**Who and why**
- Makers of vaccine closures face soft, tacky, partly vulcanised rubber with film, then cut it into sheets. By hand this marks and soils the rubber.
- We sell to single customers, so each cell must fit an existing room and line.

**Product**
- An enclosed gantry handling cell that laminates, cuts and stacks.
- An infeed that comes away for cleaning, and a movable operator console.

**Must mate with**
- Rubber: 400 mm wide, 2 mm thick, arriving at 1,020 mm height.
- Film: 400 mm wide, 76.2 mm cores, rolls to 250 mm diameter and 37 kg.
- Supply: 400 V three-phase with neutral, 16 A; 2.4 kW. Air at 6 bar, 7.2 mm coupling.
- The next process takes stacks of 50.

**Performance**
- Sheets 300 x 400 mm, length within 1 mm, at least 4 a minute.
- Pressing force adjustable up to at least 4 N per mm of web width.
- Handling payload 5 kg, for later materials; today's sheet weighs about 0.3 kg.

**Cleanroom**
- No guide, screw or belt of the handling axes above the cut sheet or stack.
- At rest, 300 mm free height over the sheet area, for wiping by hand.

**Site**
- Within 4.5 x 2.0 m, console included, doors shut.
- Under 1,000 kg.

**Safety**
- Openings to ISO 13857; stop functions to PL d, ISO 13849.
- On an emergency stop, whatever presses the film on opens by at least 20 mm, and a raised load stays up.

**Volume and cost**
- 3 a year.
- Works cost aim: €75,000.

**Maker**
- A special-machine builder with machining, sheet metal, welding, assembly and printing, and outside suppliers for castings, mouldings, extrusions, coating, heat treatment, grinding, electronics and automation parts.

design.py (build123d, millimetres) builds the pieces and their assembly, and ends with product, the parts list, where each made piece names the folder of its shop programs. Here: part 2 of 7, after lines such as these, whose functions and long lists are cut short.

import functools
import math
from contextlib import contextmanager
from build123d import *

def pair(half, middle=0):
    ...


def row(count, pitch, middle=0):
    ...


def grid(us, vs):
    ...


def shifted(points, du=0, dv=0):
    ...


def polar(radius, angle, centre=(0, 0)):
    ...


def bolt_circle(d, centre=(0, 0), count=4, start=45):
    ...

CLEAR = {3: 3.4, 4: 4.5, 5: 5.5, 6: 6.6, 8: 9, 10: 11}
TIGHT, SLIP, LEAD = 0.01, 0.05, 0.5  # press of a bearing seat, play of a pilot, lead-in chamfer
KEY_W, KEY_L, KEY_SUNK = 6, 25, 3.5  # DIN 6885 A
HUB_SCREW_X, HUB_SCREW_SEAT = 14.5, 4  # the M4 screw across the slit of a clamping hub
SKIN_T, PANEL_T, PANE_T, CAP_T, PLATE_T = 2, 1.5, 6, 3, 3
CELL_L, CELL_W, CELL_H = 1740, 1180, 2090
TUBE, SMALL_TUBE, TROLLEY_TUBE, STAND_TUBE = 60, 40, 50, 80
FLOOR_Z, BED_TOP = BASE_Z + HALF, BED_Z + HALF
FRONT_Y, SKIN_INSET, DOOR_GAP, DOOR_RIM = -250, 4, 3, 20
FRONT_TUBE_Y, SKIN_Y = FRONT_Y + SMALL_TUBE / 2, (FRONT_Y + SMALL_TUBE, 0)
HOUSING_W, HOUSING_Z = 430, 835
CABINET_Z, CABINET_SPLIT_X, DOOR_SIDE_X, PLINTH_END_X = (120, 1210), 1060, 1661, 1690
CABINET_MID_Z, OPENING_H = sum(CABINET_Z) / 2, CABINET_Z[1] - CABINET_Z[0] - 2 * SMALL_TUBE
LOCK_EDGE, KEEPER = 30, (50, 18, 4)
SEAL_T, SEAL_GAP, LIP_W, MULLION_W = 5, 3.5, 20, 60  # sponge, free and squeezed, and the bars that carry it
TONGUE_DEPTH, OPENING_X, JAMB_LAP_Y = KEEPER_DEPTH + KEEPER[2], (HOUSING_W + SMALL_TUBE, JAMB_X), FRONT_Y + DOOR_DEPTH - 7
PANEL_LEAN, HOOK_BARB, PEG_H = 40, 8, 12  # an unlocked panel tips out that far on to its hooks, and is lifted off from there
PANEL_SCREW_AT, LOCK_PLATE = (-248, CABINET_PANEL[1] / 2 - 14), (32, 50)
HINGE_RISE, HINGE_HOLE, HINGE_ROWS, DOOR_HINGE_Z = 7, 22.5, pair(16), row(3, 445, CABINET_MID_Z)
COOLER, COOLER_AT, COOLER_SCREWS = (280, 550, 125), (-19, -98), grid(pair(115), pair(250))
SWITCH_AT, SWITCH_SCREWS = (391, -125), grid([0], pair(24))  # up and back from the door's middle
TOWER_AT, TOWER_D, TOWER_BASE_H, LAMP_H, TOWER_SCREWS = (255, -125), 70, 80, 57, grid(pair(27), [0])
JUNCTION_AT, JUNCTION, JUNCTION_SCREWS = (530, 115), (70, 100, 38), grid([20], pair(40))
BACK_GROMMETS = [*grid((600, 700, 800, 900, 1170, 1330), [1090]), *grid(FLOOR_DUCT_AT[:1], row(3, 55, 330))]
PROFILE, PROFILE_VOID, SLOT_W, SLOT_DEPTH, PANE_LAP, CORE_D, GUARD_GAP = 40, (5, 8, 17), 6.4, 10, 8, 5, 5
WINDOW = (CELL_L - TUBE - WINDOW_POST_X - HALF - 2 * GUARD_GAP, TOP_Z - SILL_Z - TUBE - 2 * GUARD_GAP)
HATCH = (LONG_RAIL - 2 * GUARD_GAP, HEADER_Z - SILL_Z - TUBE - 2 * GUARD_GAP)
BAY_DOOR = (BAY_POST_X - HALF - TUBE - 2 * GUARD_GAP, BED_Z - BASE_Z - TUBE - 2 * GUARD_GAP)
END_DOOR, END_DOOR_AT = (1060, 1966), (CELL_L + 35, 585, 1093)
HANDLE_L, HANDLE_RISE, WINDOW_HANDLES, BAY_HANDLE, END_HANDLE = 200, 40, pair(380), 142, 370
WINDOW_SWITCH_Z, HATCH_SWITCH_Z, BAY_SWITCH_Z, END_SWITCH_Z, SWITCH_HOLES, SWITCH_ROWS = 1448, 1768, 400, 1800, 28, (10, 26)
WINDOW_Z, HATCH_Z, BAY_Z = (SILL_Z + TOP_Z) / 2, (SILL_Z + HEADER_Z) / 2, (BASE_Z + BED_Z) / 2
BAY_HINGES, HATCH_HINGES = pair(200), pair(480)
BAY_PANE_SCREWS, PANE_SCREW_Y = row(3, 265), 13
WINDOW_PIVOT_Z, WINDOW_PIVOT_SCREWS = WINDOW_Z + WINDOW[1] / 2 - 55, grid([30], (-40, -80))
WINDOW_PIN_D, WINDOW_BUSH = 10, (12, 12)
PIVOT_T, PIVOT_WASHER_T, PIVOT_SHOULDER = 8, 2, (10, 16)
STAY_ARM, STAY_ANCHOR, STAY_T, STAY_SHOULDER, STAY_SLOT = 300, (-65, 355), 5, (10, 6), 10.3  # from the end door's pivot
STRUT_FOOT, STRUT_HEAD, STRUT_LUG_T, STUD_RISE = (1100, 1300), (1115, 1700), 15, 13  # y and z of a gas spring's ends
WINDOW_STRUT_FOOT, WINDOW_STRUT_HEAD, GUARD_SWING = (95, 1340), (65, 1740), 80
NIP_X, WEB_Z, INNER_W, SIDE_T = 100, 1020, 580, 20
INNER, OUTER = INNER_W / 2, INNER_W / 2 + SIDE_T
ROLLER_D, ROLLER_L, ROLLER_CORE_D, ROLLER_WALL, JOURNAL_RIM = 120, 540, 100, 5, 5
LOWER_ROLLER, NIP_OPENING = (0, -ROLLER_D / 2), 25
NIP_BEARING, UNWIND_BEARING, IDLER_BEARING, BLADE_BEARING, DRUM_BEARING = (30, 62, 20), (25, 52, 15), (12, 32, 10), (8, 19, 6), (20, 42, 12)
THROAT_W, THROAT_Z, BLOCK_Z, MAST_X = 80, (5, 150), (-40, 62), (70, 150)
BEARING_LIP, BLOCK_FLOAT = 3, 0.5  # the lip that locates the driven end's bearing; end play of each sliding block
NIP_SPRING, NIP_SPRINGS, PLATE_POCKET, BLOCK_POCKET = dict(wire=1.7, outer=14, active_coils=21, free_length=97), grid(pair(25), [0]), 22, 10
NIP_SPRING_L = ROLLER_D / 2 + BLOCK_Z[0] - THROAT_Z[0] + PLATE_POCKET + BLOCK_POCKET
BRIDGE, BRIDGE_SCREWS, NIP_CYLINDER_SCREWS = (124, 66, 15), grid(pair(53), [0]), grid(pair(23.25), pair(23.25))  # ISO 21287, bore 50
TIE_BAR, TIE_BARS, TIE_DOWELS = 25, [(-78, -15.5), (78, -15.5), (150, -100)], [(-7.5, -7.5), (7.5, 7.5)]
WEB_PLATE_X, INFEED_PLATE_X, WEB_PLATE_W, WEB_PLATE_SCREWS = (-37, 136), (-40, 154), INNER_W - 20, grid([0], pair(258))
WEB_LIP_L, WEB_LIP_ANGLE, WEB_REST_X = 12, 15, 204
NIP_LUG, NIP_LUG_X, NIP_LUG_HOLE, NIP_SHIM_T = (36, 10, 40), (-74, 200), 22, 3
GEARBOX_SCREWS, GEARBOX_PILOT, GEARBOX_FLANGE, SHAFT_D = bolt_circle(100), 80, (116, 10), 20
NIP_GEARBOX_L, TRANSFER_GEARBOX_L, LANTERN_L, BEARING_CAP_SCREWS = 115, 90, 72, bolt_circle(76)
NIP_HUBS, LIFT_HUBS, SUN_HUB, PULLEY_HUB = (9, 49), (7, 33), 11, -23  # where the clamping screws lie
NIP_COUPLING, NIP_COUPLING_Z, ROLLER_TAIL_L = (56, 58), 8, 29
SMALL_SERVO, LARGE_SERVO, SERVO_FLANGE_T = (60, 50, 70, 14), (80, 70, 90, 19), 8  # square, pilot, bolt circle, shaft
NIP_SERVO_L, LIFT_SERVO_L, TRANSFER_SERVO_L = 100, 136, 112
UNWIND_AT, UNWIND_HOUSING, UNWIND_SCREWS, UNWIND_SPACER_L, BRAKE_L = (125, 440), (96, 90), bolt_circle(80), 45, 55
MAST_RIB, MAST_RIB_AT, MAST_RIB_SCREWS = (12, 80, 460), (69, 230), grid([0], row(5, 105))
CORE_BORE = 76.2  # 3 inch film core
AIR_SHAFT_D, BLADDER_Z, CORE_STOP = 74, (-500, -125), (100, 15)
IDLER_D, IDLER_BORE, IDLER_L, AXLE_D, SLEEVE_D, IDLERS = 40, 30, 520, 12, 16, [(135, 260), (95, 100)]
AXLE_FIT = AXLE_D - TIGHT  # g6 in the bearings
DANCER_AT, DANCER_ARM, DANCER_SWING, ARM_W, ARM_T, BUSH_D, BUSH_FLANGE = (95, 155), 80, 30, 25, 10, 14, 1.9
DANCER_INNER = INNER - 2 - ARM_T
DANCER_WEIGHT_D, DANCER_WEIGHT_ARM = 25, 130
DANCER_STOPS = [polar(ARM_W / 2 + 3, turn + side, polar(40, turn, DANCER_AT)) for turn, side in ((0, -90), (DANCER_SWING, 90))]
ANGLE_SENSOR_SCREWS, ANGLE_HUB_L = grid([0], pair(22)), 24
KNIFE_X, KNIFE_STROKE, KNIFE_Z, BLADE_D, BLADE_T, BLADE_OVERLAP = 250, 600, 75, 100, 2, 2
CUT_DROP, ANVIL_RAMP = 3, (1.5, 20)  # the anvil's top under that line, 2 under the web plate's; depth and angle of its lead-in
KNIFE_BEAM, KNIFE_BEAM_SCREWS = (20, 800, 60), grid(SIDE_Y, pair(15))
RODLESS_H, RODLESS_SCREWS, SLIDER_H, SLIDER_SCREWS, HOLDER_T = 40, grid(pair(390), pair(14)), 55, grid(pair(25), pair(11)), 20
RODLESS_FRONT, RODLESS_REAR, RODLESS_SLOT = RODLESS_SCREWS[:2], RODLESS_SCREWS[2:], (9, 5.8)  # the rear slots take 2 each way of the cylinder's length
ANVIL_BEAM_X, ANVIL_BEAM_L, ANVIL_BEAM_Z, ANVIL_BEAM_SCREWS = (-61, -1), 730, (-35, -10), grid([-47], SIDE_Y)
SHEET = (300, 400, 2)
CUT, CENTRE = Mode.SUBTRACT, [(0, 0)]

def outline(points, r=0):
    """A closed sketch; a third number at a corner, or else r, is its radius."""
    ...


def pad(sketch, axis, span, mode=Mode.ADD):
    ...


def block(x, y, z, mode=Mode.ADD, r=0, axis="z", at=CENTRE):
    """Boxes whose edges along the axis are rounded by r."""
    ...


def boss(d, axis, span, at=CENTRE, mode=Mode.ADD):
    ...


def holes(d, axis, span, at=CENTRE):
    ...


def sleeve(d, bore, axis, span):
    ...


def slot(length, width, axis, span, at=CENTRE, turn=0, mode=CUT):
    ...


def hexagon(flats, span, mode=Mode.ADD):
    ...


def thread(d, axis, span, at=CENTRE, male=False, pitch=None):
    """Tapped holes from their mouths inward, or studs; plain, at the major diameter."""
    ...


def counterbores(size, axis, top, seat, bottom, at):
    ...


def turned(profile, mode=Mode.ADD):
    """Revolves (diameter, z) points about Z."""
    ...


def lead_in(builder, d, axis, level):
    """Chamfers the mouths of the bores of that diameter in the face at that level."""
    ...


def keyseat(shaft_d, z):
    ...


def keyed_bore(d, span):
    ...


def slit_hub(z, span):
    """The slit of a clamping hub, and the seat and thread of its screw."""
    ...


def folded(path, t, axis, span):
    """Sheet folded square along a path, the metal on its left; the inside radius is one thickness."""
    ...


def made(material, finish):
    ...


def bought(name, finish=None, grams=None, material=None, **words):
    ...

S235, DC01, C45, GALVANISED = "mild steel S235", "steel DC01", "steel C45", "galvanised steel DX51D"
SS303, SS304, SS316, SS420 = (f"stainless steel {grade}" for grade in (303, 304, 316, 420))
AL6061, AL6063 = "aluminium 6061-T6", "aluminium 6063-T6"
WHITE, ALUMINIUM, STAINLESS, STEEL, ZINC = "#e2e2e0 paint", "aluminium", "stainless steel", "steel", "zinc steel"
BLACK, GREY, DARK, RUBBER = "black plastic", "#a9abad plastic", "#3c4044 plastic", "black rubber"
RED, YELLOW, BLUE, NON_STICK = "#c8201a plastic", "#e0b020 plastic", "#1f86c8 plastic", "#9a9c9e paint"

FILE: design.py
@made(DC01, WHITE)
def make_cabinet_top():
    with BuildPart() as p:
        end = CELL_L - HOUSING_W
        folded([(end, SKIN_INSET - SMALL_TUBE), (end, 0), (-SKIN_INSET, 0)], SKIN_T, "y", SKIN_Y)
    return p.part


@made(DC01, WHITE)
def make_cabinet_bottom():
    with BuildPart() as p:
        end = PLINTH_END_X - SKIN_INSET
        folded([(end, SKIN_INSET - SMALL_TUBE), (end, 0), (HOUSING_W + SKIN_INSET + SKIN_T, 0)], SKIN_T, "y", SKIN_Y)
    return p.part


@made(DC01, WHITE)
def make_cabinet_back():
    with BuildPart() as p:
        through, hinge_x = (-SKIN_T, 0), DOOR_SIDE_X + HINGE_RISE + HINGE_HOLE
        block((HOUSING_W + SKIN_INSET + SKIN_T, hinge_x + 14), through, (CABINET_Z[0] + SMALL_TUBE - SKIN_INSET, CABINET_Z[1] - SKIN_INSET - SKIN_T))
        holes(8.5, "y", through, [(hinge_x, z + v) for z, v in grid(DOOR_HINGE_Z, HINGE_ROWS)])
        holes(40, "y", through, BACK_GROMMETS)
    return p.part


@made(DC01, WHITE)
def make_cabinet_jamb():
    """Laps behind the three edges of the door's side, and carries their seal."""
    with BuildPart() as p:
        low, top, rails, lips = CABINET_Z[0] + SMALL_TUBE - SKIN_INSET, CABINET_Z[1] - SKIN_INSET - SKIN_T, SKIN_Y[0], FRONT_Y + TONGUE_DEPTH
        through = (-SKIN_T, 0)
        block(through, (rails, -SKIN_T), (low, top))
        block(through, (lips, rails), pair(OPENING_H / 2, CABINET_MID_Z))
        block(through, (FRONT_Y, JAMB_LAP_Y), pair(OPENING_H / 2 - LIP_W, CABINET_MID_Z), CUT, r=5, axis="x")
    return p.part


@made(S235, WHITE)
def make_stop_tab():
    with BuildPart() as p:
        block(KEEPER[0], (-KEEPER[1], 0), (-KEEPER[2], 0))
    return p.part


@made(S235, WHITE)
def make_panel_peg():
    with BuildPart() as p:
        turned([(0, 0), (10, 0), (10, DOOR_GAP), (5, DOOR_GAP), (5, DOOR_GAP + PEG_H - 3), (3, DOOR_GAP + PEG_H), (0, DOOR_GAP + PEG_H)])
    return p.part


LOCK = "quarter-turn lock M22, double-bit insert"
DOOR_LOCK = "quarter-turn lock M22 with plate 32 x 50, double-bit insert"


def lock_barrel():
    thread(22, "z", (0, -18), male=True, pitch=1.5)
    holes(12.1, "z", (-18, 4))


def lock_spindle(head_d):
    turned([(0, -TONGUE_DEPTH), (16, -TONGUE_DEPTH), (16, -18.05), (12, -18.05), (12, 4.05), (head_d, 4.05), (head_d - 1, 7), (0, 7)])
    block(3, head_d / 2, (5, 7), CUT)
    block(8, 8, (-TONGUE_DEPTH - 2.5, -TONGUE_DEPTH))
    thread(5, "z", (-TONGUE_DEPTH - 2.5, -17))


@bought(LOCK, "chrome", 28, "zinc")
def make_lock_housing():
    with BuildPart() as p:
        turned([(0, 0), (30, 0), (30, 2), (26, 4), (0, 4)])
        lock_barrel()
    return p.part


@bought(LOCK, BLACK, 14, "zinc")
def make_lock_insert():
    with BuildPart() as p:
        lock_spindle(24)
    return p.part


@bought(DOOR_LOCK, "#bcbcb8 paint", 48, "zinc")
def make_door_lock_housing():
    with BuildPart() as p:
        block(*LOCK_PLATE[::-1], (0, 4), r=5)
        chamfer(p.edges().group_by(Axis.Z)[-1], 1.5)
        lock_barrel()
    return p.part


@bought(DOOR_LOCK, DARK, 12, "zinc")
def make_door_lock_insert():
    with BuildPart() as p:
        lock_spindle(15)
    return p.part


@bought("nut M22 x 1.5 of a quarter-turn lock", ZINC, 9, S235)
def make_lock_nut():
    with BuildPart() as p:
        hexagon(27, (-SKIN_T, -7))
        thread(22, "z", (-SKIN_T, -7), pitch=1.5)
    return p.part


@bought("tongue 30 of a quarter-turn lock", ZINC, 15, S235)
def make_lock_tongue():
    with BuildPart() as p:
        face = -TONGUE_DEPTH
        block(18, (-9, LOCK_EDGE), (face - 3, face), r=5)
        for side in (-1, 1):
            pad(outline([(side * 3, face), (side * 9, face), (side * 9, face - 2)]), "y", (10, LOCK_EDGE), CUT)  # ramps that draw the panel in
        block(8.05, 8.05, (face - 3, face), CUT)
    return p.part


HINGE = "screw-on hinge 70 x 60, stainless pin"


@bought(HINGE, "#8c8c88 paint", 75, SS304)
def make_hinge_frame_leaf():
    with BuildPart() as p:
        block((3, 30), 70, (0, 4))
        boss(13, "y", 70, [(0, HINGE_RISE)])
        block(16, 34.2, (0, 14), CUT)
        boss(6, "y", 70, [(0, HINGE_RISE)])
        holes(CLEAR[5], "z", (0, 4), grid([HINGE_HOLE], HINGE_ROWS))
    return p.part


@bought(HINGE, "#8c8c88 paint", 65, SS304)
def make_hinge_door_leaf():
    with BuildPart() as p:
        block((-30, -8), 70, (0, 4))
        block((-8, -3), 34, (0, 4))
        boss(13, "y", 34, [(0, HINGE_RISE)])
        holes(6.1, "y", 34, [(0, HINGE_RISE)])
        holes(CLEAR[5], "z", (0, 4), grid([-HINGE_HOLE], HINGE_ROWS))
    return p.part


COOLING_UNIT = "wall-mounted enclosure cooling unit 230 V 300 W, 280 x 550, with gasket and condensate evaporator"


@bought(COOLING_UNIT, "#d2d2ce paint", 2500, DC01)
def make_cooler_cover():
    with BuildPart() as p:
        w, h, d = COOLER
        pad(outline([(-w / 2, 0), (w / 2, 0), (w / 2, d, 14), (-w / 2, d, 14)]), "y", h)
        block(w - 16, h - 6, (0, d - 3), CUT)
        for k in range(9):
            upper, lower = 231 - 20.5 * k, -64 - 20.5 * k
            for side in (-1, 1):
                block((side * 3, side * (123 - 0.6 * k * k)), pair(5.5, upper), (d - 3, d), CUT)
                block((side * (72 - 2.5 * k), side * 123), pair(2.5, lower), (d - 3, d), CUT)
        block(82, 34, (d - 3, d), CUT, r=4)
        block(w, 8, (18, 36), CUT, at=grid([0], row(9, 22, 160)))
    return p.part


@bought(COOLING_UNIT, "#202224 paint", 14500, DC01)
def make_cooler_chassis():
    with BuildPart() as p:
        w, h, d = COOLER
        block(w - 16, h - 6, (0, d - 3))
        block(81, 33, (d - 3, d + 1), r=4)
        block((-35, 5), 22, (d + 0.4, d + 1), CUT, r=1)  # display
        block((12, 32), 9, (d + 1, d + 2), r=2, at=grid([0], pair(6)))  # keys
        block(170, 8, (0, 6), CUT, at=[(0, z + v) for z, v in grid(pair(150), row(7, 16))])
        thread(6, "z", (0, 14), COOLER_SCREWS)
    return p.part


@bought("padlockable rotary handle 65 x 65 of a main switch", BLACK, 70, "PA6-GF30")
def make_main_switch_handle():
    with BuildPart() as p:
        block(65, 65, (0, 10), r=6)
        boss(38, "z", (10, 20))
        block(56, 14, (16, 32), r=5)
        holes(CLEAR[4], "z", (0, 10), SWITCH_SCREWS)
    return p.part


@bought("main switch 4-pole 400 V 25 A, door mounted", DARK, 190, "PA6-GF30 V0")
def make_main_switch():
    with BuildPart() as p:
        block(54, 66, (-62, -SKIN_T), r=3)
        boss(20, "z", (-SKIN_T, 0))
        thread(4, "z", (-SKIN_T, -14), SWITCH_SCREWS)
    return p.part


STOP_BUTTON = "emergency stop button M22 x 1, 2 NC contacts 24 V 3 A"


@bought(STOP_BUTTON, YELLOW, 45, "PA6-GF30")
def make_stop_button_body():
    with BuildPart() as p:
        turned([(0, -30), (20, -30), (20, 0), (46, 0), (46, 2), (30, 4), (30, 12), (0, 12)])
        thread(22, "z", (0, -12), male=True, pitch=1)
    return p.part


@bought("panel nut M22 x 1", BLACK, 3, "PA6-GF30")
def make_stop_button_nut():
    with BuildPart() as p:
        hexagon(27, (-PANEL_T, -7))
        thread(22, "z", (-PANEL_T, -7), pitch=1)
    return p.part


@bought(STOP_BUTTON, RED, 12, "PA6")
def make_stop_button_head():
    with BuildPart() as p:
        turned([(0, 12), (26, 12), (26, 22), (32, 25), (32, 44, 5), (0, 46)])
    return p.part


@made(SS304, "#8e9498 paint")
def make_rating_plate():
    with BuildPart() as p:
        block(40, 118, (0, 1), r=3)
    return p.part


TOWER = "signal tower 70, 24 V 8 W, four LED lamps and buzzer"


@bought(TOWER, BLACK, 140, "PC")
def make_tower_base():
    with BuildPart() as p:
        turned([(16, 0), (TOWER_D, 0), (TOWER_D, 30), (64, 34), (64, 46), (TOWER_D, 50), (TOWER_D, TOWER_BASE_H), (0, TOWER_BASE_H), (0, 20), (16, 20)])
        thread(5, "z", (0, 14), TOWER_SCREWS)
    return p.part


def tower_lamp():
    with BuildPart() as p:
        turned([(0, 0), (66, 0), (TOWER_D, 3), (TOWER_D, LAMP_H - 11), (66, LAMP_H - 8), (0, LAMP_H - 8)])
    return p.part


@bought(TOWER, "#1238c0 plastic", 70, "PC")
def make_blue_lamp():
    return tower_lamp()


@bought(TOWER, "#0e8a48 plastic", 70, "PC")
def make_green_lamp():
    return tower_lamp()


@bought(TOWER, "#ee9426 plastic", 70, "PC")
def make_amber_lamp():
    return tower_lamp()


@bought(TOWER, "#a8101c plastic", 70, "PC")
def make_red_lamp():
    return tower_lamp()


@bought(TOWER, BLACK, 12, "PC")
def make_tower_ring():
    with BuildPart() as p:
        boss(TOWER_D, "z", (LAMP_H - 8, LAMP_H))
    return p.part


@bought(TOWER, BLACK, 90, "PC")
def make_tower_buzzer():
    with BuildPart() as p:
        turned([(0, 0), (TOWER_D, 0), (TOWER_D, 68, 5), (0, 68)])
    return p.part


@bought("junction box 70 x 100 x 38 with terminals 24 V and three cable entries", "#dcdcda plastic", 160, "PC")
def make_junction_box():
    with BuildPart() as p:
        block(*JUNCTION[:2], (0, 26), r=6)
        block(JUNCTION[0] - 6, JUNCTION[1] - 6, (26, JUNCTION[2]), r=5)
        counterbores(5, "z", JUNCTION[2], 6, 0, JUNCTION_SCREWS)
    return p.part


@bought("blow gun 6 bar with hanging eye", BLUE, 130, "acetal (POM)")
def make_blow_gun():
    with BuildPart() as p:
        sleeve(24, 14, "x", 8)
        pad(outline([(-18, -10), (28, -10), (28, -30), (6, -38), (6, -120), (-18, -120)], 4), "x", 16)
        boss(6, "y", (28, 100), [(0, -20)])
    return p.part


# ---------------------------------------------------------------- Guards

def guard_section():
    """Outline and hollows of the closed-face profile, across y and z; the pane's slot looks to +y."""
    half, lip, floor = PROFILE / 2, SLOT_W / 2, PROFILE / 2 - SLOT_DEPTH
    rim = [(-half, -half, 3), (half, -half, 3), (half, -lip), (floor, -lip), (floor, lip), (half, lip), (half, half, 3), (-half, half, 3)]
    near, web, far = PROFILE_VOID
    return rim, [[(a * u, b * v, 2) for u, v in ((near, web), (far, web), (far, far), (near, far))] for a, b in grid((-1, 1), (-1, 1))]


def guard_bar(size, through, handles, hinges, pane_screws):
    """A bar that runs through at the corners is counterbored there; the others lie between, tapped at both ends."""
    half, length = PROFILE / 2, size if through else size - 2 * PROFILE
    rim, hollows = guard_section()
    pad(outline(rim), "x", length)
    for hollow in hollows:
        pad(outline(hollow), "x", length, CUT)
    holes(CORE_D, "x", length)
    for x in handles:
        holes(CLEAR[5], "z", PROFILE, grid(pair(HANDLE_L / 2, x), [0]))
    for x in hinges:
        thread(5, "z", (half, half - 12), shifted(grid(HINGE_ROWS, [0]), x))
    for x in pane_screws:
        thread(4, "z", (half, SLOT_W / 2), [(x, PANE_SCREW_Y)])
    for side in (-1, 1):
        if through:
            counterbores(6, "y", -half, 9 - half, half, [(side * (length / 2 - half), 0)])
        else:
            thread(6, "x", (side * length / 2, side * (length / 2 - 24)))


def guard_rail(guard, handles=(), hinges=(), stay=None, pane_screws=()):
    """The window's rails run through; those of the other guards lie between the stiles."""
    with BuildPart() as p:
        guard_bar(guard[0], guard == WINDOW, handles, hinges, pane_screws)
        if stay is not None:
            thread(8, "y", (-PROFILE / 2, 15 - PROFILE / 2), [(stay, 0)])
    return p.part


def guard_stile(guard, handles=(), hinges=(), switch=None, strut=None, pivots=False, bush=None, pane_screws=()):
    """Its +x is up on the right-hand stile and down on the left-hand one."""
    with BuildPart() as p:
        half, inside = PROFILE / 2, (-PROFILE / 2, 10 - PROFILE / 2)
        guard_bar(guard[1], guard != WINDOW, handles, hinges, pane_screws)
        if switch is not None:
            thread(4, "z", inside, grid(pair(SWITCH_HOLES, switch), [0]))
        if bush is not None:
            holes(WINDOW_BUSH[0], "y", (-half, WINDOW_BUSH[1] - half), [(bush, 0)])
        if strut is not None:
            thread(5, "z", inside, grid(pair(18, strut), [0]))
        for side in (-1, 1) if pivots else ():
            thread(8, "x", (side * guard[1] / 2, side * (guard[1] / 2 - 15)))
    return p.part


def guard_pane(guard):
    with BuildPart() as p:
        block(guard[0] - 2 * (PROFILE - PANE_LAP), (PROFILE - SLOT_DEPTH - guard[1] / 2, guard[1] / 2 - PROFILE + PANE_LAP), PANE_T, r=5)
    return p.part


@made(AL6063, ALUMINIUM)
def make_window_bottom_rail():
    return guard_rail(WINDOW, handles=WINDOW_HANDLES)


@made(AL6063, ALUMINIUM)
def make_window_top_rail():
    return guard_rail(WINDOW)


@made(AL6063, ALUMINIUM)
def make_window_left_stile():
    return guard_stile(WINDOW, strut=WINDOW_Z - WINDOW_STRUT_HEAD[1], bush=WINDOW_Z - WINDOW_PIVOT_Z)


@made(AL6063, ALUMINIUM)
def make_window_right_stile():
    return guard_stile(WINDOW, switch=WINDOW_SWITCH_Z - WINDOW_Z, strut=WINDOW_STRUT_HEAD[1] - WINDOW_Z, bush=WINDOW_PIVOT_Z - WINDOW_Z)


@made("PC", "clear")
def make_window_pane():
    return guard_pane(WINDOW)


@made(AL6063, ALUMINIUM)
def make_hatch_bottom_rail():
    return guard_rail(HATCH, handles=[0])


@made(AL6063, ALUMINIUM)
def make_hatch_top_rail():
    return guard_rail(HATCH, hinges=HATCH_HINGES)


@made(AL6063, ALUMINIUM)
def make_hatch_left_stile():
    return guard_stile(HATCH, strut=HATCH_Z - STRUT_HEAD[1])


@made(AL6063, ALUMINIUM)
def make_hatch_right_stile():
    return guard_stile(HATCH, strut=STRUT_HEAD[1] - HATCH_Z, switch=HATCH_SWITCH_Z - HATCH_Z)


@made("PC", "clear")
def make_hatch_pane():
    return guard_pane(HATCH)


@made(AL6063, ALUMINIUM)
def make_bay_door_rail():
    return guard_rail(BAY_DOOR, pane_screws=[0])


@made(AL6063, ALUMINIUM)
def make_bay_door_left_stile():
    return guard_stile(BAY_DOOR, handles=[-BAY_HANDLE], switch=BAY_Z - BAY_SWITCH_Z, pane_screws=BAY_PANE_SCREWS)


@made(AL6063, ALUMINIUM)
def make_bay_door_right_stile():
    return guard_stile(BAY_DOOR, hinges=BAY_HINGES, pane_screws=BAY_PANE_SCREWS)


@made("PC", "clear")
def make_bay_door_pane():
    return guard_pane(BAY_DOOR)


@made(AL6063, ALUMINIUM)
def make_end_door_bottom_rail():
    return guard_rail(END_DOOR, stay=STAY_ARM + (PROFILE - END_DOOR[0]) / 2)


@made(AL6063, ALUMINIUM)
def make_end_door_top_rail():
    return guard_rail(END_DOOR)


@made(AL6063, ALUMINIUM)
def make_end_door_left_stile():
    return guard_stile(END_DOOR, pivots=True)


@made(AL6063, ALUMINIUM)
def make_end_door_right_stile():
    return guard_stile(END_DOOR, handles=[END_HANDLE], switch=END_SWITCH_Z - END_DOOR_AT[2])


@made("PC", "clear")
def make_end_door_pane():
    return guard_pane(END_DOOR)


HANDLE = "tubular bow handle 200, M5"


@bought(HANDLE, ALUMINIUM, 60, AL6063)
def make_handle_tube():
    with BuildPart() as p:
        boss(20, "x", HANDLE_L - 14, [(0, HANDLE_RISE)])
        holes(16, "x", HANDLE_L - 14, [(0, HANDLE_RISE)])
    return p.part


@bought(HANDLE, BLACK, 22, "PA6-GF30")
def make_handle_end():
    with BuildPart() as p:
        pad(outline([(-10, 0), (10, 0), (13, HANDLE_RISE + 12, 11), (-13, HANDLE_RISE + 12, 11)]), "x", pair(7, HANDLE_L / 2))
        boss(16, "x", (HANDLE_L / 2 - 25, HANDLE_L / 2), [(0, HANDLE_RISE)])
        thread(5, "z", (0, 14), [(HANDLE_L / 2, 0)])
    return p.part


@bought("coded guard switch 24 V with 500 N holding magnet, 50 N permanent latch and two safety outputs", "#d2ae52 plastic", 240, "PBT-GF30")
def make_guard_switch():
    with BuildPart() as p:
        block(70, (5, 31), (0, 6), r=3)
        block(40, (6, 31), (6, 78), r=3)
        holes(CLEAR[4], "z", (0, 6), grid(pair(SWITCH_HOLES), SWITCH_ROWS))
    return p.part


@bought("coded guard switch 24 V with two safety outputs, flat housing, no latch", "#d2ae52 plastic", 60, "PBT-GF30")
def make_panel_switch():
    with BuildPart() as p:
        block(70, 26, (0, 13), r=3)
        counterbores(4, "z", 13, 6, 0, grid(pair(SWITCH_HOLES), [0]))
    return p.part


@bought("coded magnet target of a guard switch", ZINC, 70, S235)
def make_switch_target():
    with BuildPart() as p:
        block(70, 26, (0, 6), r=3)
        holes(CLEAR[4], "z", (0, 6), grid(pair(SWITCH_HOLES), [0]))
    return p.part


@made("rubber EPDM", RUBBER)
def make_setting_block():
    """Its toe lies under the window, whose bottom rail shuts against its heel."""
    with BuildPart() as p:
        toe, back = GUARD_GAP - 1.5, TUBE - 6
        pad(outline([(6, 0), (back, 0), (back, 18, 3), (PROFILE, 18, 1), (PROFILE, toe, 1), (6, toe)]), "x", 20)
    return p.part


@bought("shoulder screw ISO 7379 10 x 16, M8", STAINLESS, 24, SS304)
def make_pivot_screw():
    with BuildPart() as p:
        d, length = PIVOT_SHOULDER
        turned([(0, 0), (d, 0), (d, length), (16, length), (16, length + 7), (0, length + 7)])
        thread(8, "z", (0, -11), male=True)
        hexagon(5, (length + 3, length + 7), CUT)
    return p.part


@bought("shoulder screw DIN 923 M8 x 6, zinc-plated steel", ZINC, 13, C45)
def make_stay_screw():
    with BuildPart() as p:
        d, length = STAY_SHOULDER
        turned([(0, 0), (d, 0), (d, length), (16, length), (16, length + 3.8), (0, length + 3.8)])
        thread(8, "z", (0, -11), male=True)
        block(16, 2, (length + 1.9, length + 3.8), CUT)
    return p.part


@made(SS304, STAINLESS)
def make_door_stay():
    """Slides under the cell on its anchor screw; the slot's far end stops the end door at 90 degrees."""
    with BuildPart() as p:
        near, far = math.dist((0, STAY_ARM), STAY_ANCHOR) - 5, math.dist((STAY_ARM, 0), STAY_ANCHOR) - (STAY_SLOT - STAY_SHOULDER[0]) / 2
        slot(far + 36, 26, "z", (0, STAY_T), [(far / 2, 0)], mode=Mode.ADD)
        slot(far - near + STAY_SLOT, STAY_SLOT, "z", (0, STAY_T), [((near + far) / 2, 0)])
        holes(STAY_SLOT, "z", (0, STAY_T))
    return p.part


@made(SS304, STAINLESS)
def make_window_pivot_plate():
    """Lies in the gap beside the window, and is screwed to the post from inside."""
    with BuildPart() as p:
        block(PLATE_T, (-15, 39), (-92, 16), r=4, axis="x")
        holes(WINDOW_PIN_D + 0.2, "x", PLATE_T)
        holes(6.6, "x", PLATE_T, WINDOW_PIVOT_SCREWS)
    return p.part


@made(SS304, STAINLESS)
def make_window_pin():
    with BuildPart() as p:
        turned([(0, 0), (WINDOW_PIN_D - SLIP, 0), (WINDOW_PIN_D - SLIP, 14.5), (WINDOW_PIN_D - 2, 15.5), (0, 15.5)])
    return p.part


@bought("flanged plain bush 10 x 12 x 12", DARK, 1, "acetal (POM)")
def make_window_bush():
    with BuildPart() as p:
        (d, length), bore = WINDOW_BUSH, WINDOW_PIN_D + 0.06
        turned([(bore, 1), (18, 1), (18, 0), (d + 0.04, 0), (d + 0.04, 1 - length), (bore, 1 - length)])
    return p.part


@bought("NYLON M10")
def make_pivot_washer():
    with BuildPart() as p:
        sleeve(20, 10.5, "z", (0, PIVOT_WASHER_T))
    return p.part


@made(SS304, STAINLESS)
def make_strut_bracket():
    with BuildPart() as p:
        pad(outline([(-6, 25), (24, 25), (24, 19), (0, 19), (0, -15), (-6, -15)]), "z", 56)
        thread(6, "x", (-6, 0))
        holes(CLEAR[5], "y", (25, 19), grid([10], pair(18)))
    return p.part


GAS_SPRING = "gas spring 200 N, stroke 230, with ball studs M6"  # two give 95 N m against the open hatch's 75 or the window's 63, and hold it shut past centre


@bought(GAS_SPRING, ZINC, 10, C45)
def make_ball_stud():
    with BuildPart() as p:
        thread(6, "z", (0, -8), male=True)
        hexagon(10, (0, 3))
        boss(6, "z", (3, STUD_RISE))
        with Locations((0, 0, STUD_RISE)):
            Sphere(5)
    return p.part


def ball_socket():
    Sphere(5.05, rotation=(0, 90, 0), mode=CUT)
    holes(8.5, "x", 20)


@bought(GAS_SPRING, "#9a9a96 paint", 230, C45)
def make_gas_spring_tube():
    with BuildPart() as p:
        turned([(0, -8), (15, -8), (15, 14), (18, 16), (18, 320), (8.1, 320), (8.1, 25), (0, 25)])
        ball_socket()
    return p.part


@bought(GAS_SPRING, "blackened steel", 140, C45)
def make_gas_spring_rod():
    with BuildPart() as p:
        turned([(0, 8), (15, 8), (15, -40), (8, -44), (8, -350), (0, -350)])
        ball_socket()
    return p.part


# ---------------------------------------------------------------- Bearings, servos and gearboxes

def race_d(bearing):
    return bearing[0] + 0.32 * (bearing[1] - bearing[0])


def inner_ring(bearing):
    with BuildPart() as p:
        sleeve(race_d(bearing), bearing[0], "z", (0, bearing[2]))
    return p.part


def outer_ring(bearing):
    with BuildPart() as p:
        sleeve(bearing[1], race_d(bearing) + 0.1, "z", (0, bearing[2]))
        chamfer(p.edges().filter_by(GeomType.CIRCLE).group_by(SortBy.RADIUS)[-1], 0.3)
    return p.part


def ball_set(play, mode=Mode.ADD):
    """The inner ring and both rows of balls of a nip bearing as one outline."""
    race, width = race_d(NIP_BEARING) + play, NIP_BEARING[2]
    turned([(0, 0), (race, 0), (race, 3 - play), (53 + play, 3 - play), (53 + play, width - 3 + play), (race, width - 3 + play), (race, width), (0, width)], mode)


SELF_ALIGNING = "self-aligning ball bearing 2206-2RS, 30 x 62 x 20"


@bought(SELF_ALIGNING, STEEL, 80, "bearing steel 100Cr6")
def make_nip_bearing_inner():
    with BuildPart() as p:
        ball_set(0)
        holes(NIP_BEARING[0], "z", (0, NIP_BEARING[2]))
    return p.part


@bought(SELF_ALIGNING, STEEL, 180, "bearing steel 100Cr6")
def make_nip_bearing_outer():
    with BuildPart() as p:
        boss(NIP_BEARING[1], "z", (0, NIP_BEARING[2]))
        ball_set(SLIP, CUT)
    return p.part


@bought("BEARING 6205")
def make_unwind_bearing_inner():
    return inner_ring(UNWIND_BEARING)


@bought("BEARING 6205")
def make_unwind_bearing_outer():
    return outer_ring(UNWIND_BEARING)


@bought("BEARING 6201")
def make_idler_bearing_inner():
    return inner_ring(IDLER_BEARING)


@bought("BEARING 6201")
def make_idler_bearing_outer():
    return outer_ring(IDLER_BEARING)


@bought("BEARING 698")
def make_blade_bearing_inner():
    return inner_ring(BLADE_BEARING)


@bought("BEARING 698")
def make_blade_bearing_outer():
    return outer_ring(BLADE_BEARING)


@bought("BEARING 6004")
def make_drum_bearing_inner():
    return inner_ring(DRUM_BEARING)


@bought("BEARING 6004")
def make_drum_bearing_outer():
    return outer_ring(DRUM_BEARING)


@bought("parallel key DIN 6885 A 6 x 6 x 25", STEEL, 7, C45)
def make_key():
    with BuildPart() as p:
        slot(KEY_L, KEY_W, "y", (0, KEY_W), turn=90, mode=Mode.ADD)
    return p.part


def servo_stator(frame, length):
    """Flange face on z = 0, encoder cap at -length, power and encoder sockets on +y."""
    square, pilot, circle, shaft = frame
    with BuildPart() as p:
        block(square, square, (28 - length, 0), r=5)
        holes(14, "z", (-length, -SERVO_FLANGE_T), bolt_circle(circle + 2))
        boss(square - 6, "z", (-length, 28 - length))
        boss(pilot - SLIP, "z", (0, 3))
        block(20, (0, square / 2 + 14), 18, r=3, axis="y", at=[(0, 13 - length), (0, 43 - length)])
        holes(CLEAR[5], "z", (-SERVO_FLANGE_T, 0), bolt_circle(circle))
        holes(square / 2 + 1, "z", (36 - length, -14))
        holes(shaft + 0.1, "z", (8 - length, 3))
    return p.part


def servo_rotor(frame, length):
    with BuildPart() as p:
        boss(frame[3], "z", (9 - length, 30))
        boss(frame[0] / 2, "z", (36.1 - length, -14.1))
    return p.part


NIP_SERVO = "AC servo motor 230 V 400 W, 1.27 Nm, 3000 rpm, absolute encoder, shaft seal"
LIFT_SERVO = "AC servo motor 230 V 400 W, 1.27 Nm, 3000 rpm, absolute encoder, spring-applied brake 24 V"
TRANSFER_SERVO = "AC servo motor 230 V 750 W, 2.39 Nm, 3000 rpm, absolute encoder, shaft seal"


@bought(NIP_SERVO, "black paint", 950, AL6061)
def make_nip_servo():
    return servo_stator(SMALL_SERVO, NIP_SERVO_L)


@bought(NIP_SERVO, STEEL, 300, C45)
def make_nip_servo_rotor():
    return servo_rotor(SMALL_SERVO, NIP_SERVO_L)


@bought(LIFT_SERVO, "black paint", 1330, AL6061)
def make_lift_servo():
    return servo_stator(SMALL_SERVO, LIFT_SERVO_L)


@bought(LIFT_SERVO, STEEL, 370, C45)
def make_lift_servo_rotor():
    return servo_rotor(SMALL_SERVO, LIFT_SERVO_L)


@bought(TRANSFER_SERVO, "black paint", 1700, AL6061)
def make_transfer_servo():
    return servo_stator(LARGE_SERVO, TRANSFER_SERVO_L)


@bought(TRANSFER_SERVO, STEEL, 600, C45)
def make_transfer_servo_rotor():
    return servo_rotor(LARGE_SERVO, TRANSFER_SERVO_L)


def gearbox_case(frame, length, clock):
    """Output flange on z = 0, motor flange at -length; clock is the angle of the first output bolt."""
    square, pilot, circle, _ = frame
    with BuildPart() as p:
        boss(GEARBOX_FLANGE[0], "z", (-GEARBOX_FLANGE[1], 0))
        boss(GEARBOX_PILOT - SLIP, "z", (25 - length, 3))
        block(square, square, (-length, 25 - length), r=5)
        turned([(0, 3), (20.1, 3), (20.1, -14), (64, -14), (64, 40 - length), (32.1, 40 - length), (32.1, 19 - length), (44, 19 - length),
                (44, 4 - length), (pilot, 4 - length), (pilot, -length), (0, -length)], CUT)
        holes(8, "y", (0, square), [(HUB_SCREW_X, SUN_HUB - length)])
        holes(CLEAR[6], "z", (-GEARBOX_FLANGE[1], 0), bolt_circle(100, start=clock))
        thread(5, "z", (-length, 14 - length), bolt_circle(circle))
    return p.part


def gearbox_carrier(length):
    with BuildPart() as p:
        boss(SHAFT_D, "z", (-15, 38))
        boss(62, "z", (41 - length, -14.1))
        holes(13, "z", (41 - length, -20))
        keyseat(SHAFT_D, 22)
    return p.part


def gearbox_sun(frame, length):
    with BuildPart() as p:
        turned([(frame[3], 5 - length), (42, 5 - length), (42, 17 - length), (32, 17 - length), (32, 39 - length), (12, 39 - length), (12, -21), (0, -21),
                (0, 32 - length), (frame[3], 32 - length)])
        slit_hub(SUN_HUB - length, (5 - length, 30 - length))
    return p.part


NIP_GEARBOX, TRANSFER_GEARBOX = (f"planetary gearbox size 80, {ratio}:1, 110 Nm, sealed, clamping input hub" for ratio in (50, 5))


@bought(NIP_GEARBOX, ALUMINIUM, 1900, C45)
def make_nip_gearbox():
    return gearbox_case(SMALL_SERVO, NIP_GEARBOX_L, 45)


@bought(NIP_GEARBOX, STEEL, 1100, C45)
def make_nip_gearbox_output():
    return gearbox_carrier(NIP_GEARBOX_L)


@bought(NIP_GEARBOX, STEEL, 180, C45)
def make_nip_gearbox_input():
    return gearbox_sun(SMALL_SERVO, NIP_GEARBOX_L)


@bought(TRANSFER_GEARBOX, ALUMINIUM, 1800, C45)
def make_transfer_gearbox():
    return gearbox_case(LARGE_SERVO, TRANSFER_GEARBOX_L, 0)


@bought(TRANSFER_GEARBOX, STEEL, 750, C45)
def make_transfer_gearbox_output():
    return gearbox_carrier(TRANSFER_GEARBOX_L)


@bought(TRANSFER_GEARBOX, STEEL, 150, C45)
def make_transfer_gearbox_input():
    return gearbox_sun(LARGE_SERVO, TRANSFER_GEARBOX_L)

# ---------------------------------------------------------------- Nip, unwind and dancer
# The film runs from its roll down round the dancer, up over the high idler, down round the low one and over the upper roller into the nip.
# It carries the weighted dancer in two strands, which sets its tension at 25 N: 1.1 N m of braking at the core, 3.1 on a roll of 250.
# That roll comes in through the hatch 8 clear of its gas spring, and runs 4 clear of the vacuum head at the end of the transfer's overrun.

def side_plate(mast_top):
    """What both side plates share: the throat for the sliding block, the pockets for its springs and the step for the anvil."""
    foot, throat, step = BED_TOP - WEB_Z, THROAT_W / 2, ANVIL_BEAM_Z[0] - CUT_DROP
    pad(outline([(-92, foot), (225, foot), (225, step), (MAST_X[1], step, 7), *mast_top, (MAST_X[0], THROAT_Z[1], 7), (throat, THROAT_Z[1]),
                 (throat, THROAT_Z[0], 7), (-throat, THROAT_Z[0], 7), (-throat, THROAT_Z[1]), (-92, THROAT_Z[1], 20)], 2), "y", SIDE_T)
    holes(BUSH_D, "y", SIDE_T, [DANCER_AT])
    holes(CLEAR[8], "y", SIDE_T, TIE_BARS)
    holes(4, "y", SIDE_T, [dowel for bar in TIE_BARS for dowel in shifted(TIE_DOWELS, *bar)])
    pocket, rim = NIP_SPRING["outer"] + 1, THROAT_Z[0] - PLATE_POCKET + 0.3
    holes(pocket, "z", (THROAT_Z[0], rim), NIP_SPRINGS)
    with Locations(*[Pos(*at, rim) * Rot(X=180) for at in NIP_SPRINGS]):
        Cone(pocket / 2, 0, 0.3 * pocket, align=(Align.CENTER, Align.CENTER, Align.MIN), mode=CUT)  # the drill's point centres the spring
    holes(CLEAR[6], "y", SIDE_T, IDLERS)
    thread(10, "y", SIDE_T, grid(NIP_LUG_X, [foot + NIP_LUG_HOLE]))
    thread(8, "z", (THROAT_Z[0], THROAT_Z[0] - 20))
    thread(8, "z", (THROAT_Z[1], THROAT_Z[1] - 20), BRIDGE_SCREWS)
    thread(8, "z", (step, step - 20), [(KNIFE_X + ANVIL_BEAM_SCREWS[0][0], 0)])
    thread(8, "x", (MAST_X[1], MAST_X[1] - 20), [(0, KNIFE_Z - CUT_DROP + z) for _, z in KNIFE_BEAM_SCREWS[:2]])


@made(AL6061, ALUMINIUM)
def make_front_side_plate():
    with BuildPart() as p:
        (x, z), back, bridge = UNWIND_AT, MAST_RIB_AT[0] - MAST_RIB[0] / 2, THROAT_Z[1] + BRIDGE[2]
        side_plate([(MAST_X[1], z - 100, 20), (x + 55, z - 50, 20), (x + 55, z + 55, 30), (back, z + 55, 30), (back, bridge + 40, 20), (MAST_X[0], bridge + 15, 20)])
        holes(CLEAR[6], "y", SIDE_T, shifted(MAST_RIB_SCREWS, *MAST_RIB_AT))
        holes(NIP_BEARING[1], "y", (-SIDE_T / 2, SIDE_T / 2 - BEARING_LIP), [LOWER_ROLLER])
        holes(55, "y", SIDE_T, [LOWER_ROLLER])
        lead_in(p, NIP_BEARING[1], "y", -SIDE_T / 2)
        thread(6, "y", SIDE_T, shifted(GEARBOX_SCREWS, *LOWER_ROLLER))
        holes(44, "y", SIDE_T, [UNWIND_AT])
        holes(CLEAR[6], "y", SIDE_T, shifted(UNWIND_SCREWS, *UNWIND_AT))
        holes(6, "y", SIDE_T, DANCER_STOPS)
        thread(4, "y", (-SIDE_T / 2, 2), shifted(ANGLE_SENSOR_SCREWS, *DANCER_AT))
    return p.part


@made(AL6061, ALUMINIUM)
def make_mast_rib():
    """Stands on edge outside the front side plate, and keeps the unwind shaft parallel to the rollers under a full roll."""
    with BuildPart() as p:
        block(MAST_RIB[0], (-MAST_RIB[1], 0), MAST_RIB[2])
        thread(6, "y", (0, -20), MAST_RIB_SCREWS)
    return p.part


@made(AL6061, ALUMINIUM)
def make_rear_side_plate():
    with BuildPart() as p:
        side_plate([(x, IDLERS[0][1] + 20, 12) for x in MAST_X[::-1]])
        holes(NIP_BEARING[1], "y", SIDE_T, [LOWER_ROLLER])  # this bearing floats
        lead_in(p, NIP_BEARING[1], "y", SIDE_T / 2)
        thread(6, "y", SIDE_T, shifted(BEARING_CAP_SCREWS, *LOWER_ROLLER))
    return p.part


@made(SS304, STAINLESS)
def make_tie_bar():
    with BuildPart() as p:
        block(TIE_BAR, INNER_W, TIE_BAR)
        for side in (-1, 1):
            thread(8, "y", (side * INNER, side * (INNER - 20)))
            holes(4, "y", (side * INNER, side * (INNER - 12)), TIE_DOWELS)
        thread(5, "z", (TIE_BAR / 2, TIE_BAR / 2 - 12), WEB_PLATE_SCREWS)
    return p.part


@made(SS316, NON_STICK)
def make_web_plate():
    """Its lip dips to 4 under the web line, close to the lower roller, and picks up a drooping edge."""
    with BuildPart() as p:
        knee, end = WEB_PLATE_X
        tip = polar(WEB_LIP_L, 180 + WEB_LIP_ANGLE, (knee, SKIN_T))
        under_knee = knee + SKIN_T * math.tan(math.radians(WEB_LIP_ANGLE / 2))
        pad(outline([(end, 0), (end, SKIN_T), (knee, SKIN_T, 2 * SKIN_T), tip, polar(SKIN_T, WEB_LIP_ANGLE - 90, tip), (under_knee, 0, SKIN_T)]), "y", WEB_PLATE_W)
        holes(CLEAR[5], "z", (0, SKIN_T), WEB_PLATE_SCREWS + shifted(WEB_PLATE_SCREWS, WEB_REST_X - TIE_BARS[1][0]))
    return p.part


@made(AL6061, ALUMINIUM)
def make_web_plate_rest():
    """Stands on the anvil's beam, and so keeps the web plate's end above the anvil."""
    with BuildPart() as p:
        through = (ANVIL_BEAM_Z[1] - CUT_DROP, TIE_BARS[1][1] + TIE_BAR / 2)
        block(16, WEB_PLATE_W, through)
        holes(CLEAR[5], "z", through, WEB_PLATE_SCREWS)
    return p.part


@made(SS316, STAINLESS)
def make_infeed_plate():
    """Ends 2 from the conveyor belt, so that neither the rubber's edge nor a finger is drawn down there."""
    with BuildPart() as p:
        block(INFEED_PLATE_X, WEB_PLATE_W, (0, SKIN_T), r=4)
        holes(CLEAR[5], "z", (0, SKIN_T), WEB_PLATE_SCREWS)
    return p.part


@made(SS304, STAINLESS)
def make_roller_tube():
    with BuildPart() as p:
        sleeve(ROLLER_CORE_D, ROLLER_CORE_D - 2 * ROLLER_WALL, "y", ROLLER_L - 2 * JOURNAL_RIM)
    return p.part


@made("silicone", "#b5442e rubber")
def make_roller_cover():
    """Bonded and vulcanised on the welded core, then ground on the roller's journals to 0.03 of run-out."""
    with BuildPart() as p:
        sleeve(ROLLER_D, ROLLER_CORE_D, "y", ROLLER_L)
    return p.part


def journal(tube_d, wall_t, tube_l, bearing, shoulder, tail_d=0, tail_l=0):
    """A plug for a roller's tube; z = 0 is the bearing's shoulder, that far from the roller's middle, and a keyed tail may follow the seat."""
    with BuildPart() as p:
        rim, plug, neck = tube_l / 2 - shoulder, tube_d - 2 * wall_t - 0.2, bearing[0] + 6
        seat, width = bearing[0] + TIGHT, bearing[2]
        tail = [(tail_d, width), (tail_d, width + tail_l - 1), (tail_d - 2, width + tail_l)] if tail_d else []
        turned([(0, rim - 17), (plug - 2, rim - 17), (plug, rim - 16), (plug, rim - JOURNAL_RIM), (tube_d, rim - JOURNAL_RIM), (tube_d, rim), (neck, rim),
                (neck, 0), (seat, 0), (seat, width - LEAD), (seat - 2 * LEAD, width), *tail, (0, width + tail_l)])
        if tail_d:
            keyseat(tail_d, width + tail_l / 2)
    return p.part


@made(SS304, STAINLESS)
def make_roller_journal():
    return journal(ROLLER_CORE_D, ROLLER_WALL, ROLLER_L, NIP_BEARING, INNER)


@made(SS304, STAINLESS)
def make_roller_drive_journal():
    return journal(ROLLER_CORE_D, ROLLER_WALL, ROLLER_L, NIP_BEARING, INNER + BEARING_LIP, SHAFT_D, ROLLER_TAIL_L)


@made(SS303, STAINLESS)
def make_bearing_block():
    """Slides in a side plate's throat; z = 0 is the plate's inner face."""
    with BuildPart() as p:
        block(THROAT_W - 0.2, BLOCK_Z, (-8, SIDE_T + 5))
        block(THROAT_W + 20, BLOCK_Z, (-8, -BLOCK_FLOAT))
        holes(NIP_BEARING[1], "z", (-8, NIP_BEARING[2]))
        holes(52, "z", (0, SIDE_T + 5))
        lead_in(p, NIP_BEARING[1], "z", -8)
        thread(10, "y", (BLOCK_Z[1], BLOCK_Z[1] - 20), [(0, SIDE_T / 2)])
        holes(NIP_SPRING["outer"] + 1, "y", (BLOCK_Z[0], BLOCK_Z[0] + BLOCK_POCKET), shifted(NIP_SPRINGS, 0, SIDE_T / 2))
    return p.part


@made("spring steel", ZINC)
def make_nip_spring():
    """Four open the nip whenever the air is off: 218 N at the top against the roller's 144, and 436 N with the nip shut.

    Pockets hold both ends over 32, against buckling; the coils between them are 65 long when free.
    The shot-peened wire works between 415 and 830 MPa, at each sheet.
    """
    with BuildPart() as p:
        sleeve(NIP_SPRING["outer"], NIP_SPRING["outer"] - 2 * NIP_SPRING["wire"], "z", (0, NIP_SPRING_L))
    return p.part


@made(AL6061, ALUMINIUM)
def make_cylinder_bridge():
    with BuildPart() as p:
        through = (BRIDGE[2], 0)
        block(*BRIDGE[:2], through)
        holes(18, "z", through)
        counterbores(8, "z", BRIDGE[2], 11, 0, BRIDGE_SCREWS)
        thread(6, "z", through, NIP_CYLINDER_SCREWS)
    return p.part


def compact_cylinder(square, length, bore, rod, room, screws, size):
    """Rod end on z = 0, two push-in ports on -x."""
    with BuildPart() as p:
        block(square, square, (0, length), r=square / 10)
        boss(11, "x", (-square / 2 - 10, 0), grid([0], (9, length - 9)))
        holes(bore, "z", room)
        holes(rod + 0.1, "z", (0, room[0]))
        holes(CLEAR[size], "z", (0, length), screws)
    return p.part


NIP_CYLINDER = "compact air cylinder ISO 21287, bore 50, stroke 25, with reed switches and an M10 stud in its rod"
CLAMP_CYLINDER = "compact air cylinder ISO 21287, bore 20, stroke 10, with reed switches"


@bought(NIP_CYLINDER, ALUMINIUM, 480, AL6063)
def make_nip_cylinder():
    return compact_cylinder(65, 70, 50, 16, (12, 33 + NIP_OPENING), NIP_CYLINDER_SCREWS, 6)


@bought(NIP_CYLINDER, STAINLESS, 190, SS304)
def make_nip_piston():
    with BuildPart() as p:
        shoulder = ROLLER_D / 2 + BLOCK_Z[1] - THROAT_Z[1] - BRIDGE[2]
        boss(49.9, "z", (13, 33))
        boss(16, "z", (shoulder, 13))
        thread(10, "z", (shoulder, shoulder - 15), male=True)
    return p.part


@made(AL6061, ALUMINIUM)
def make_bearing_cap():
    with BuildPart() as p:
        turned([(0, 3), (64, 3), (64, 0), (90, 0), (90, 9), (88, 10), (0, 10)])
        holes(CLEAR[6], "z", (0, 10), BEARING_CAP_SCREWS)
    return p.part


@made(AL6061, ALUMINIUM)
def make_gearbox_lantern():
    """Centres on the outer ring of the roller's bearing, which stands proud of the side plate, and holds it against the plate's lip."""
    with BuildPart() as p:
        d, top, ring, room = GEARBOX_FLANGE[0], LANTERN_L, NIP_BEARING[1], NIP_COUPLING[0] + 10
        turned([(ring + 1, 0), (d - 2, 0), (d, 1), (d, top - 1), (d - 2, top), (GEARBOX_PILOT + 1, top), (GEARBOX_PILOT, top - LEAD), (GEARBOX_PILOT, top - 4),
                (room, top - 4), (room, NIP_COUPLING_Z - 2), (55, NIP_COUPLING_Z - 2), (55, BEARING_LIP), (ring, BEARING_LIP), (ring, LEAD)])
        holes(CLEAR[6], "z", (0, top), GEARBOX_SCREWS)
        holes(10, "y", (d / 2, 0), shifted(grid([HUB_SCREW_X], NIP_HUBS), 0, NIP_COUPLING_Z))  # for the key of the coupling's clamp screws
    return p.part


@bought("backlash-free jaw coupling 60 Nm, 56 x 58, with clamping hubs, keyed bores 20", ALUMINIUM, 330, AL6061)
def make_nip_coupling():
    with BuildPart() as p:
        d, length = NIP_COUPLING
        turned([(0, 0), (d, 0), (d, 20), (d - 3, 20), (d - 3, length - 20), (d, length - 20), (d, length), (0, length)])
        keyed_bore(SHAFT_D, (0, length))
        for z in NIP_HUBS:
            slit_hub(z, pair(NIP_HUBS[0], z))
    return p.part


@made(AL6061, ALUMINIUM)
def make_unwind_housing():
    with BuildPart() as p:
        (d, length), bore = UNWIND_HOUSING, UNWIND_BEARING[1]
        turned([(bore, 0), (d - 2, 0), (d, 1), (d, length - 1), (d - 2, length), (bore + 1, length), (bore, length - LEAD)])
        thread(6, "z", (0, 20), UNWIND_SCREWS)
        thread(6, "z", (length, length - 20), UNWIND_SCREWS)
    return p.part


@made(AL6061, ALUMINIUM)
def make_unwind_outer_spacer():
    with BuildPart() as p:
        sleeve(UNWIND_BEARING[1] - 0.2, 45, "z", (0, UNWIND_SPACER_L))
    return p.part


@made(SS303, STAINLESS)
def make_unwind_inner_spacer():
    with BuildPart() as p:
        sleeve(32, UNWIND_BEARING[0] + 0.2, "z", (0, UNWIND_SPACER_L))
    return p.part


AIR_SHAFT = "cantilevered pneumatic expanding shaft with a rubber bladder for 76.2 cores, journal 25"


@bought(AIR_SHAFT, ALUMINIUM, 4200, C45)
def make_unwind_shaft():
    with BuildPart() as p:
        d, (far, near) = AIR_SHAFT_D, BLADDER_Z
        turned([(0, -570), (62, -570), (d, -560), (d, far), (68, far), (68, near), (d, near), (d, -35),
                (32, -35), (32, 0), (25 + TIGHT, 0), (25 + TIGHT, 73), (SHAFT_D, 73), (SHAFT_D, 143), (0, 143)])
        thread(25, "z", (73, 86), male=True, pitch=1.5)
        keyseat(SHAFT_D, 118)
    return p.part


@bought(AIR_SHAFT, RUBBER, 500, "rubber NBR")
def make_unwind_bladder():
    """Blown up, and so drawn a little into the core."""
    with BuildPart() as p:
        sleeve(CORE_BORE + 0.3, 68, "z", BLADDER_Z)
    return p.part


@made(AL6061, ALUMINIUM)
def make_core_stop():
    """Set once along the shaft, so that each roll that is pushed up to it runs in line with the rubber."""
    with BuildPart() as p:
        (d, width), bore = CORE_STOP, AIR_SHAFT_D + 0.2
        turned([(bore, 0), (d, 0), (d, width - 1), (d - 2, width), (bore + 1, width), (bore, width - LEAD)])
        thread(6, "y", (d / 2, bore / 2 - 1), [(0, width / 2)])
    return p.part


@bought("shaft locknut KM5, M25 x 1.5", STEEL, 25, C45)
def make_unwind_locknut():
    with BuildPart() as p:
        turned([(0, 0), (32, 0), (38, 2), (38, 7), (0, 7)])
        block(5, 5, (0, 7), CUT, at=bolt_circle(39, start=0))
        thread(25, "z", (0, 7), pitch=1.5)
    return p.part


PARTICLE_BRAKE = "magnetic particle brake 6 Nm, 24 V 22 W, hollow shaft 20"


@bought(PARTICLE_BRAKE, "#34506e paint", 2100, S235)
def make_unwind_brake():
    with BuildPart() as p:
        spigot = 2 * UNWIND_BEARING[2] + UNWIND_SPACER_L - UNWIND_HOUSING[1]
        turned([(44, spigot), (52 - SLIP, spigot), (52 - SLIP, 0), (116, 0), (116, BRAKE_L - 3), (110, BRAKE_L), (34.1, BRAKE_L), (34.1, 40), (66, 40), (66, 15), (34.1, 15), (34.1, 0), (44, 0)])
        holes(CLEAR[6], "z", (0, BRAKE_L), UNWIND_SCREWS)
    return p.part


@bought(PARTICLE_BRAKE, STEEL, 500, S235)
def make_unwind_brake_rotor():
    with BuildPart() as p:
        boss(34, "z", (1, BRAKE_L))
        boss(64, "z", (15.1, 39.9))
        keyed_bore(SHAFT_D, (1, BRAKE_L))
    return p.part


@bought("PTFE film 400 wide on a 76.2 core, nearly used up", "white plastic", 700, "HDPE")
def make_film_roll():
    with BuildPart() as p:
        sleeve(88, CORE_BORE, "y", SHEET[1])
    return p.part


@made(AL6061, ALUMINIUM)
def make_idler_roller():
    with BuildPart() as p:
        seat, end = IDLER_BEARING[1] - TIGHT, IDLER_L / 2
        half = [(IDLER_D, end), (seat + 1, end), (seat, end - LEAD), (seat, end - IDLER_BEARING[2]), (IDLER_BORE, end - IDLER_BEARING[2])]
        turned(half + [(d, -z) for d, z in half[::-1]])
    return p.part


def axle(half, d=AXLE_FIT):
    with BuildPart() as p:
        boss(d, "y", 2 * half)
        for side in (-1, 1):
            thread(6, "y", (side * half, side * (half - 14)))
    return p.part


@made(SS303, STAINLESS)
def make_idler_axle():
    return axle(INNER)


@made(SS303, STAINLESS)
def make_dancer_axle():
    return axle(DANCER_INNER)


@made(SS303, STAINLESS)
def make_dancer_weight():
    return axle(DANCER_INNER, DANCER_WEIGHT_D)


@made(SS303, STAINLESS)
def make_idler_sleeve():
    with BuildPart() as p:
        sleeve(SLEEVE_D, AXLE_D + 0.2, "z", (0, INNER - IDLER_L / 2))
    return p.part


@made(SS303, STAINLESS)
def make_dancer_sleeve():
    with BuildPart() as p:
        sleeve(SLEEVE_D, AXLE_D + 0.2, "z", (0, DANCER_INNER - IDLER_L / 2))
    return p.part


@made(SS303, STAINLESS)
def make_dancer_shaft():
    with BuildPart() as p:
        boss(AXLE_D, "y", (-OUTER - ANGLE_HUB_L, OUTER))
        holes(4, "z", AXLE_D, grid([0], pair(DANCER_INNER + ARM_T / 2)))
    return p.part


@made(AL6061, ALUMINIUM)
def make_dancer_arm():
    with BuildPart() as p:
        block((-13, DANCER_WEIGHT_ARM + 13), ARM_T, ARM_W)
        holes(AXLE_D, "y", ARM_T)
        holes(4, "z", ARM_W)
        with Locations(Plane.XZ.offset(ARM_T / 2)), Locations((DANCER_ARM, 0), (DANCER_WEIGHT_ARM, 0)):
            CounterSinkHole(CLEAR[6] / 2, 1.12 * 6, counter_sink_angle=90)
    return p.part


@bought("flanged plain bush 12 x 14 x 17", "#d8c878 plastic", 2, "acetal (POM)")
def make_dancer_bush():
    with BuildPart() as p:
        turned([(12.06, BUSH_FLANGE), (20, BUSH_FLANGE), (20, 0), (14.04, 0), (14.04, -15), (12.06, -15)])
    return p.part


ANGLE_SENSOR = "hollow-shaft angle sensor 24 V, 0 to 10 V, bore 12"


@bought(ANGLE_SENSOR, BLACK, 40, "PBT-GF30")
def make_angle_sensor():
    with BuildPart() as p:
        slot(54, 14, "z", (0, 4), turn=90, mode=Mode.ADD)
        sleeve(34, 20.1, "z", (0, 16))
        holes(CLEAR[4], "z", (0, 4), ANGLE_SENSOR_SCREWS)
    return p.part


@bought(ANGLE_SENSOR, STEEL, 15, SS303)
def make_angle_sensor_hub():
    with BuildPart() as p:
        sleeve(20, AXLE_D, "z", (1, ANGLE_HUB_L))
        thread(4, "y", (10, 5), [(0, ANGLE_HUB_L - 4)])
    return p.part


# ---------------------------------------------------------------- Knife

@made(AL6061, ALUMINIUM)
def make_knife_beam():
    with BuildPart() as p:
        block((0, KNIFE_BEAM[0]), *KNIFE_BEAM[1:])
        counterbores(8, "x", KNIFE_BEAM[0], 11, 0, KNIFE_BEAM_SCREWS)
        thread(5, "x", (KNIFE_BEAM[0], 0), RODLESS_FRONT)
        slot(*RODLESS_SLOT, "x", (0, KNIFE_BEAM[0]), RODLESS_REAR)
    return p.part


RODLESS = "guided rodless air cylinder, bore 25, stroke 600, cushioned, two reed switches"


@bought(RODLESS, ALUMINIUM, 1900, AL6063)
def make_knife_cylinder():
    with BuildPart() as p:
        block((0, RODLESS_H), KNIFE_BEAM[1], 44, r=3, axis="y")
        holes(25, "y", KNIFE_STROKE + 140, [(20, 0)])
        block((20, RODLESS_H), KNIFE_STROKE + 100, 6.2, CUT)
        holes(CLEAR[5], "x", (0, RODLESS_H), RODLESS_SCREWS)
        boss(11, "z", (22, 32), grid([20], pair(378)))
    return p.part


@bought(RODLESS, DARK, 320, AL6063)
def make_knife_slider():
    with BuildPart() as p:
        boss(24.9, "y", 140, [(20, 0)])
        block((20, SLIDER_H), 90, 6)
        block((RODLESS_H + 0.1, SLIDER_H), 116, 40, r=3, axis="x")
        thread(5, "x", (SLIDER_H, SLIDER_H - 13), SLIDER_SCREWS)
    return p.part
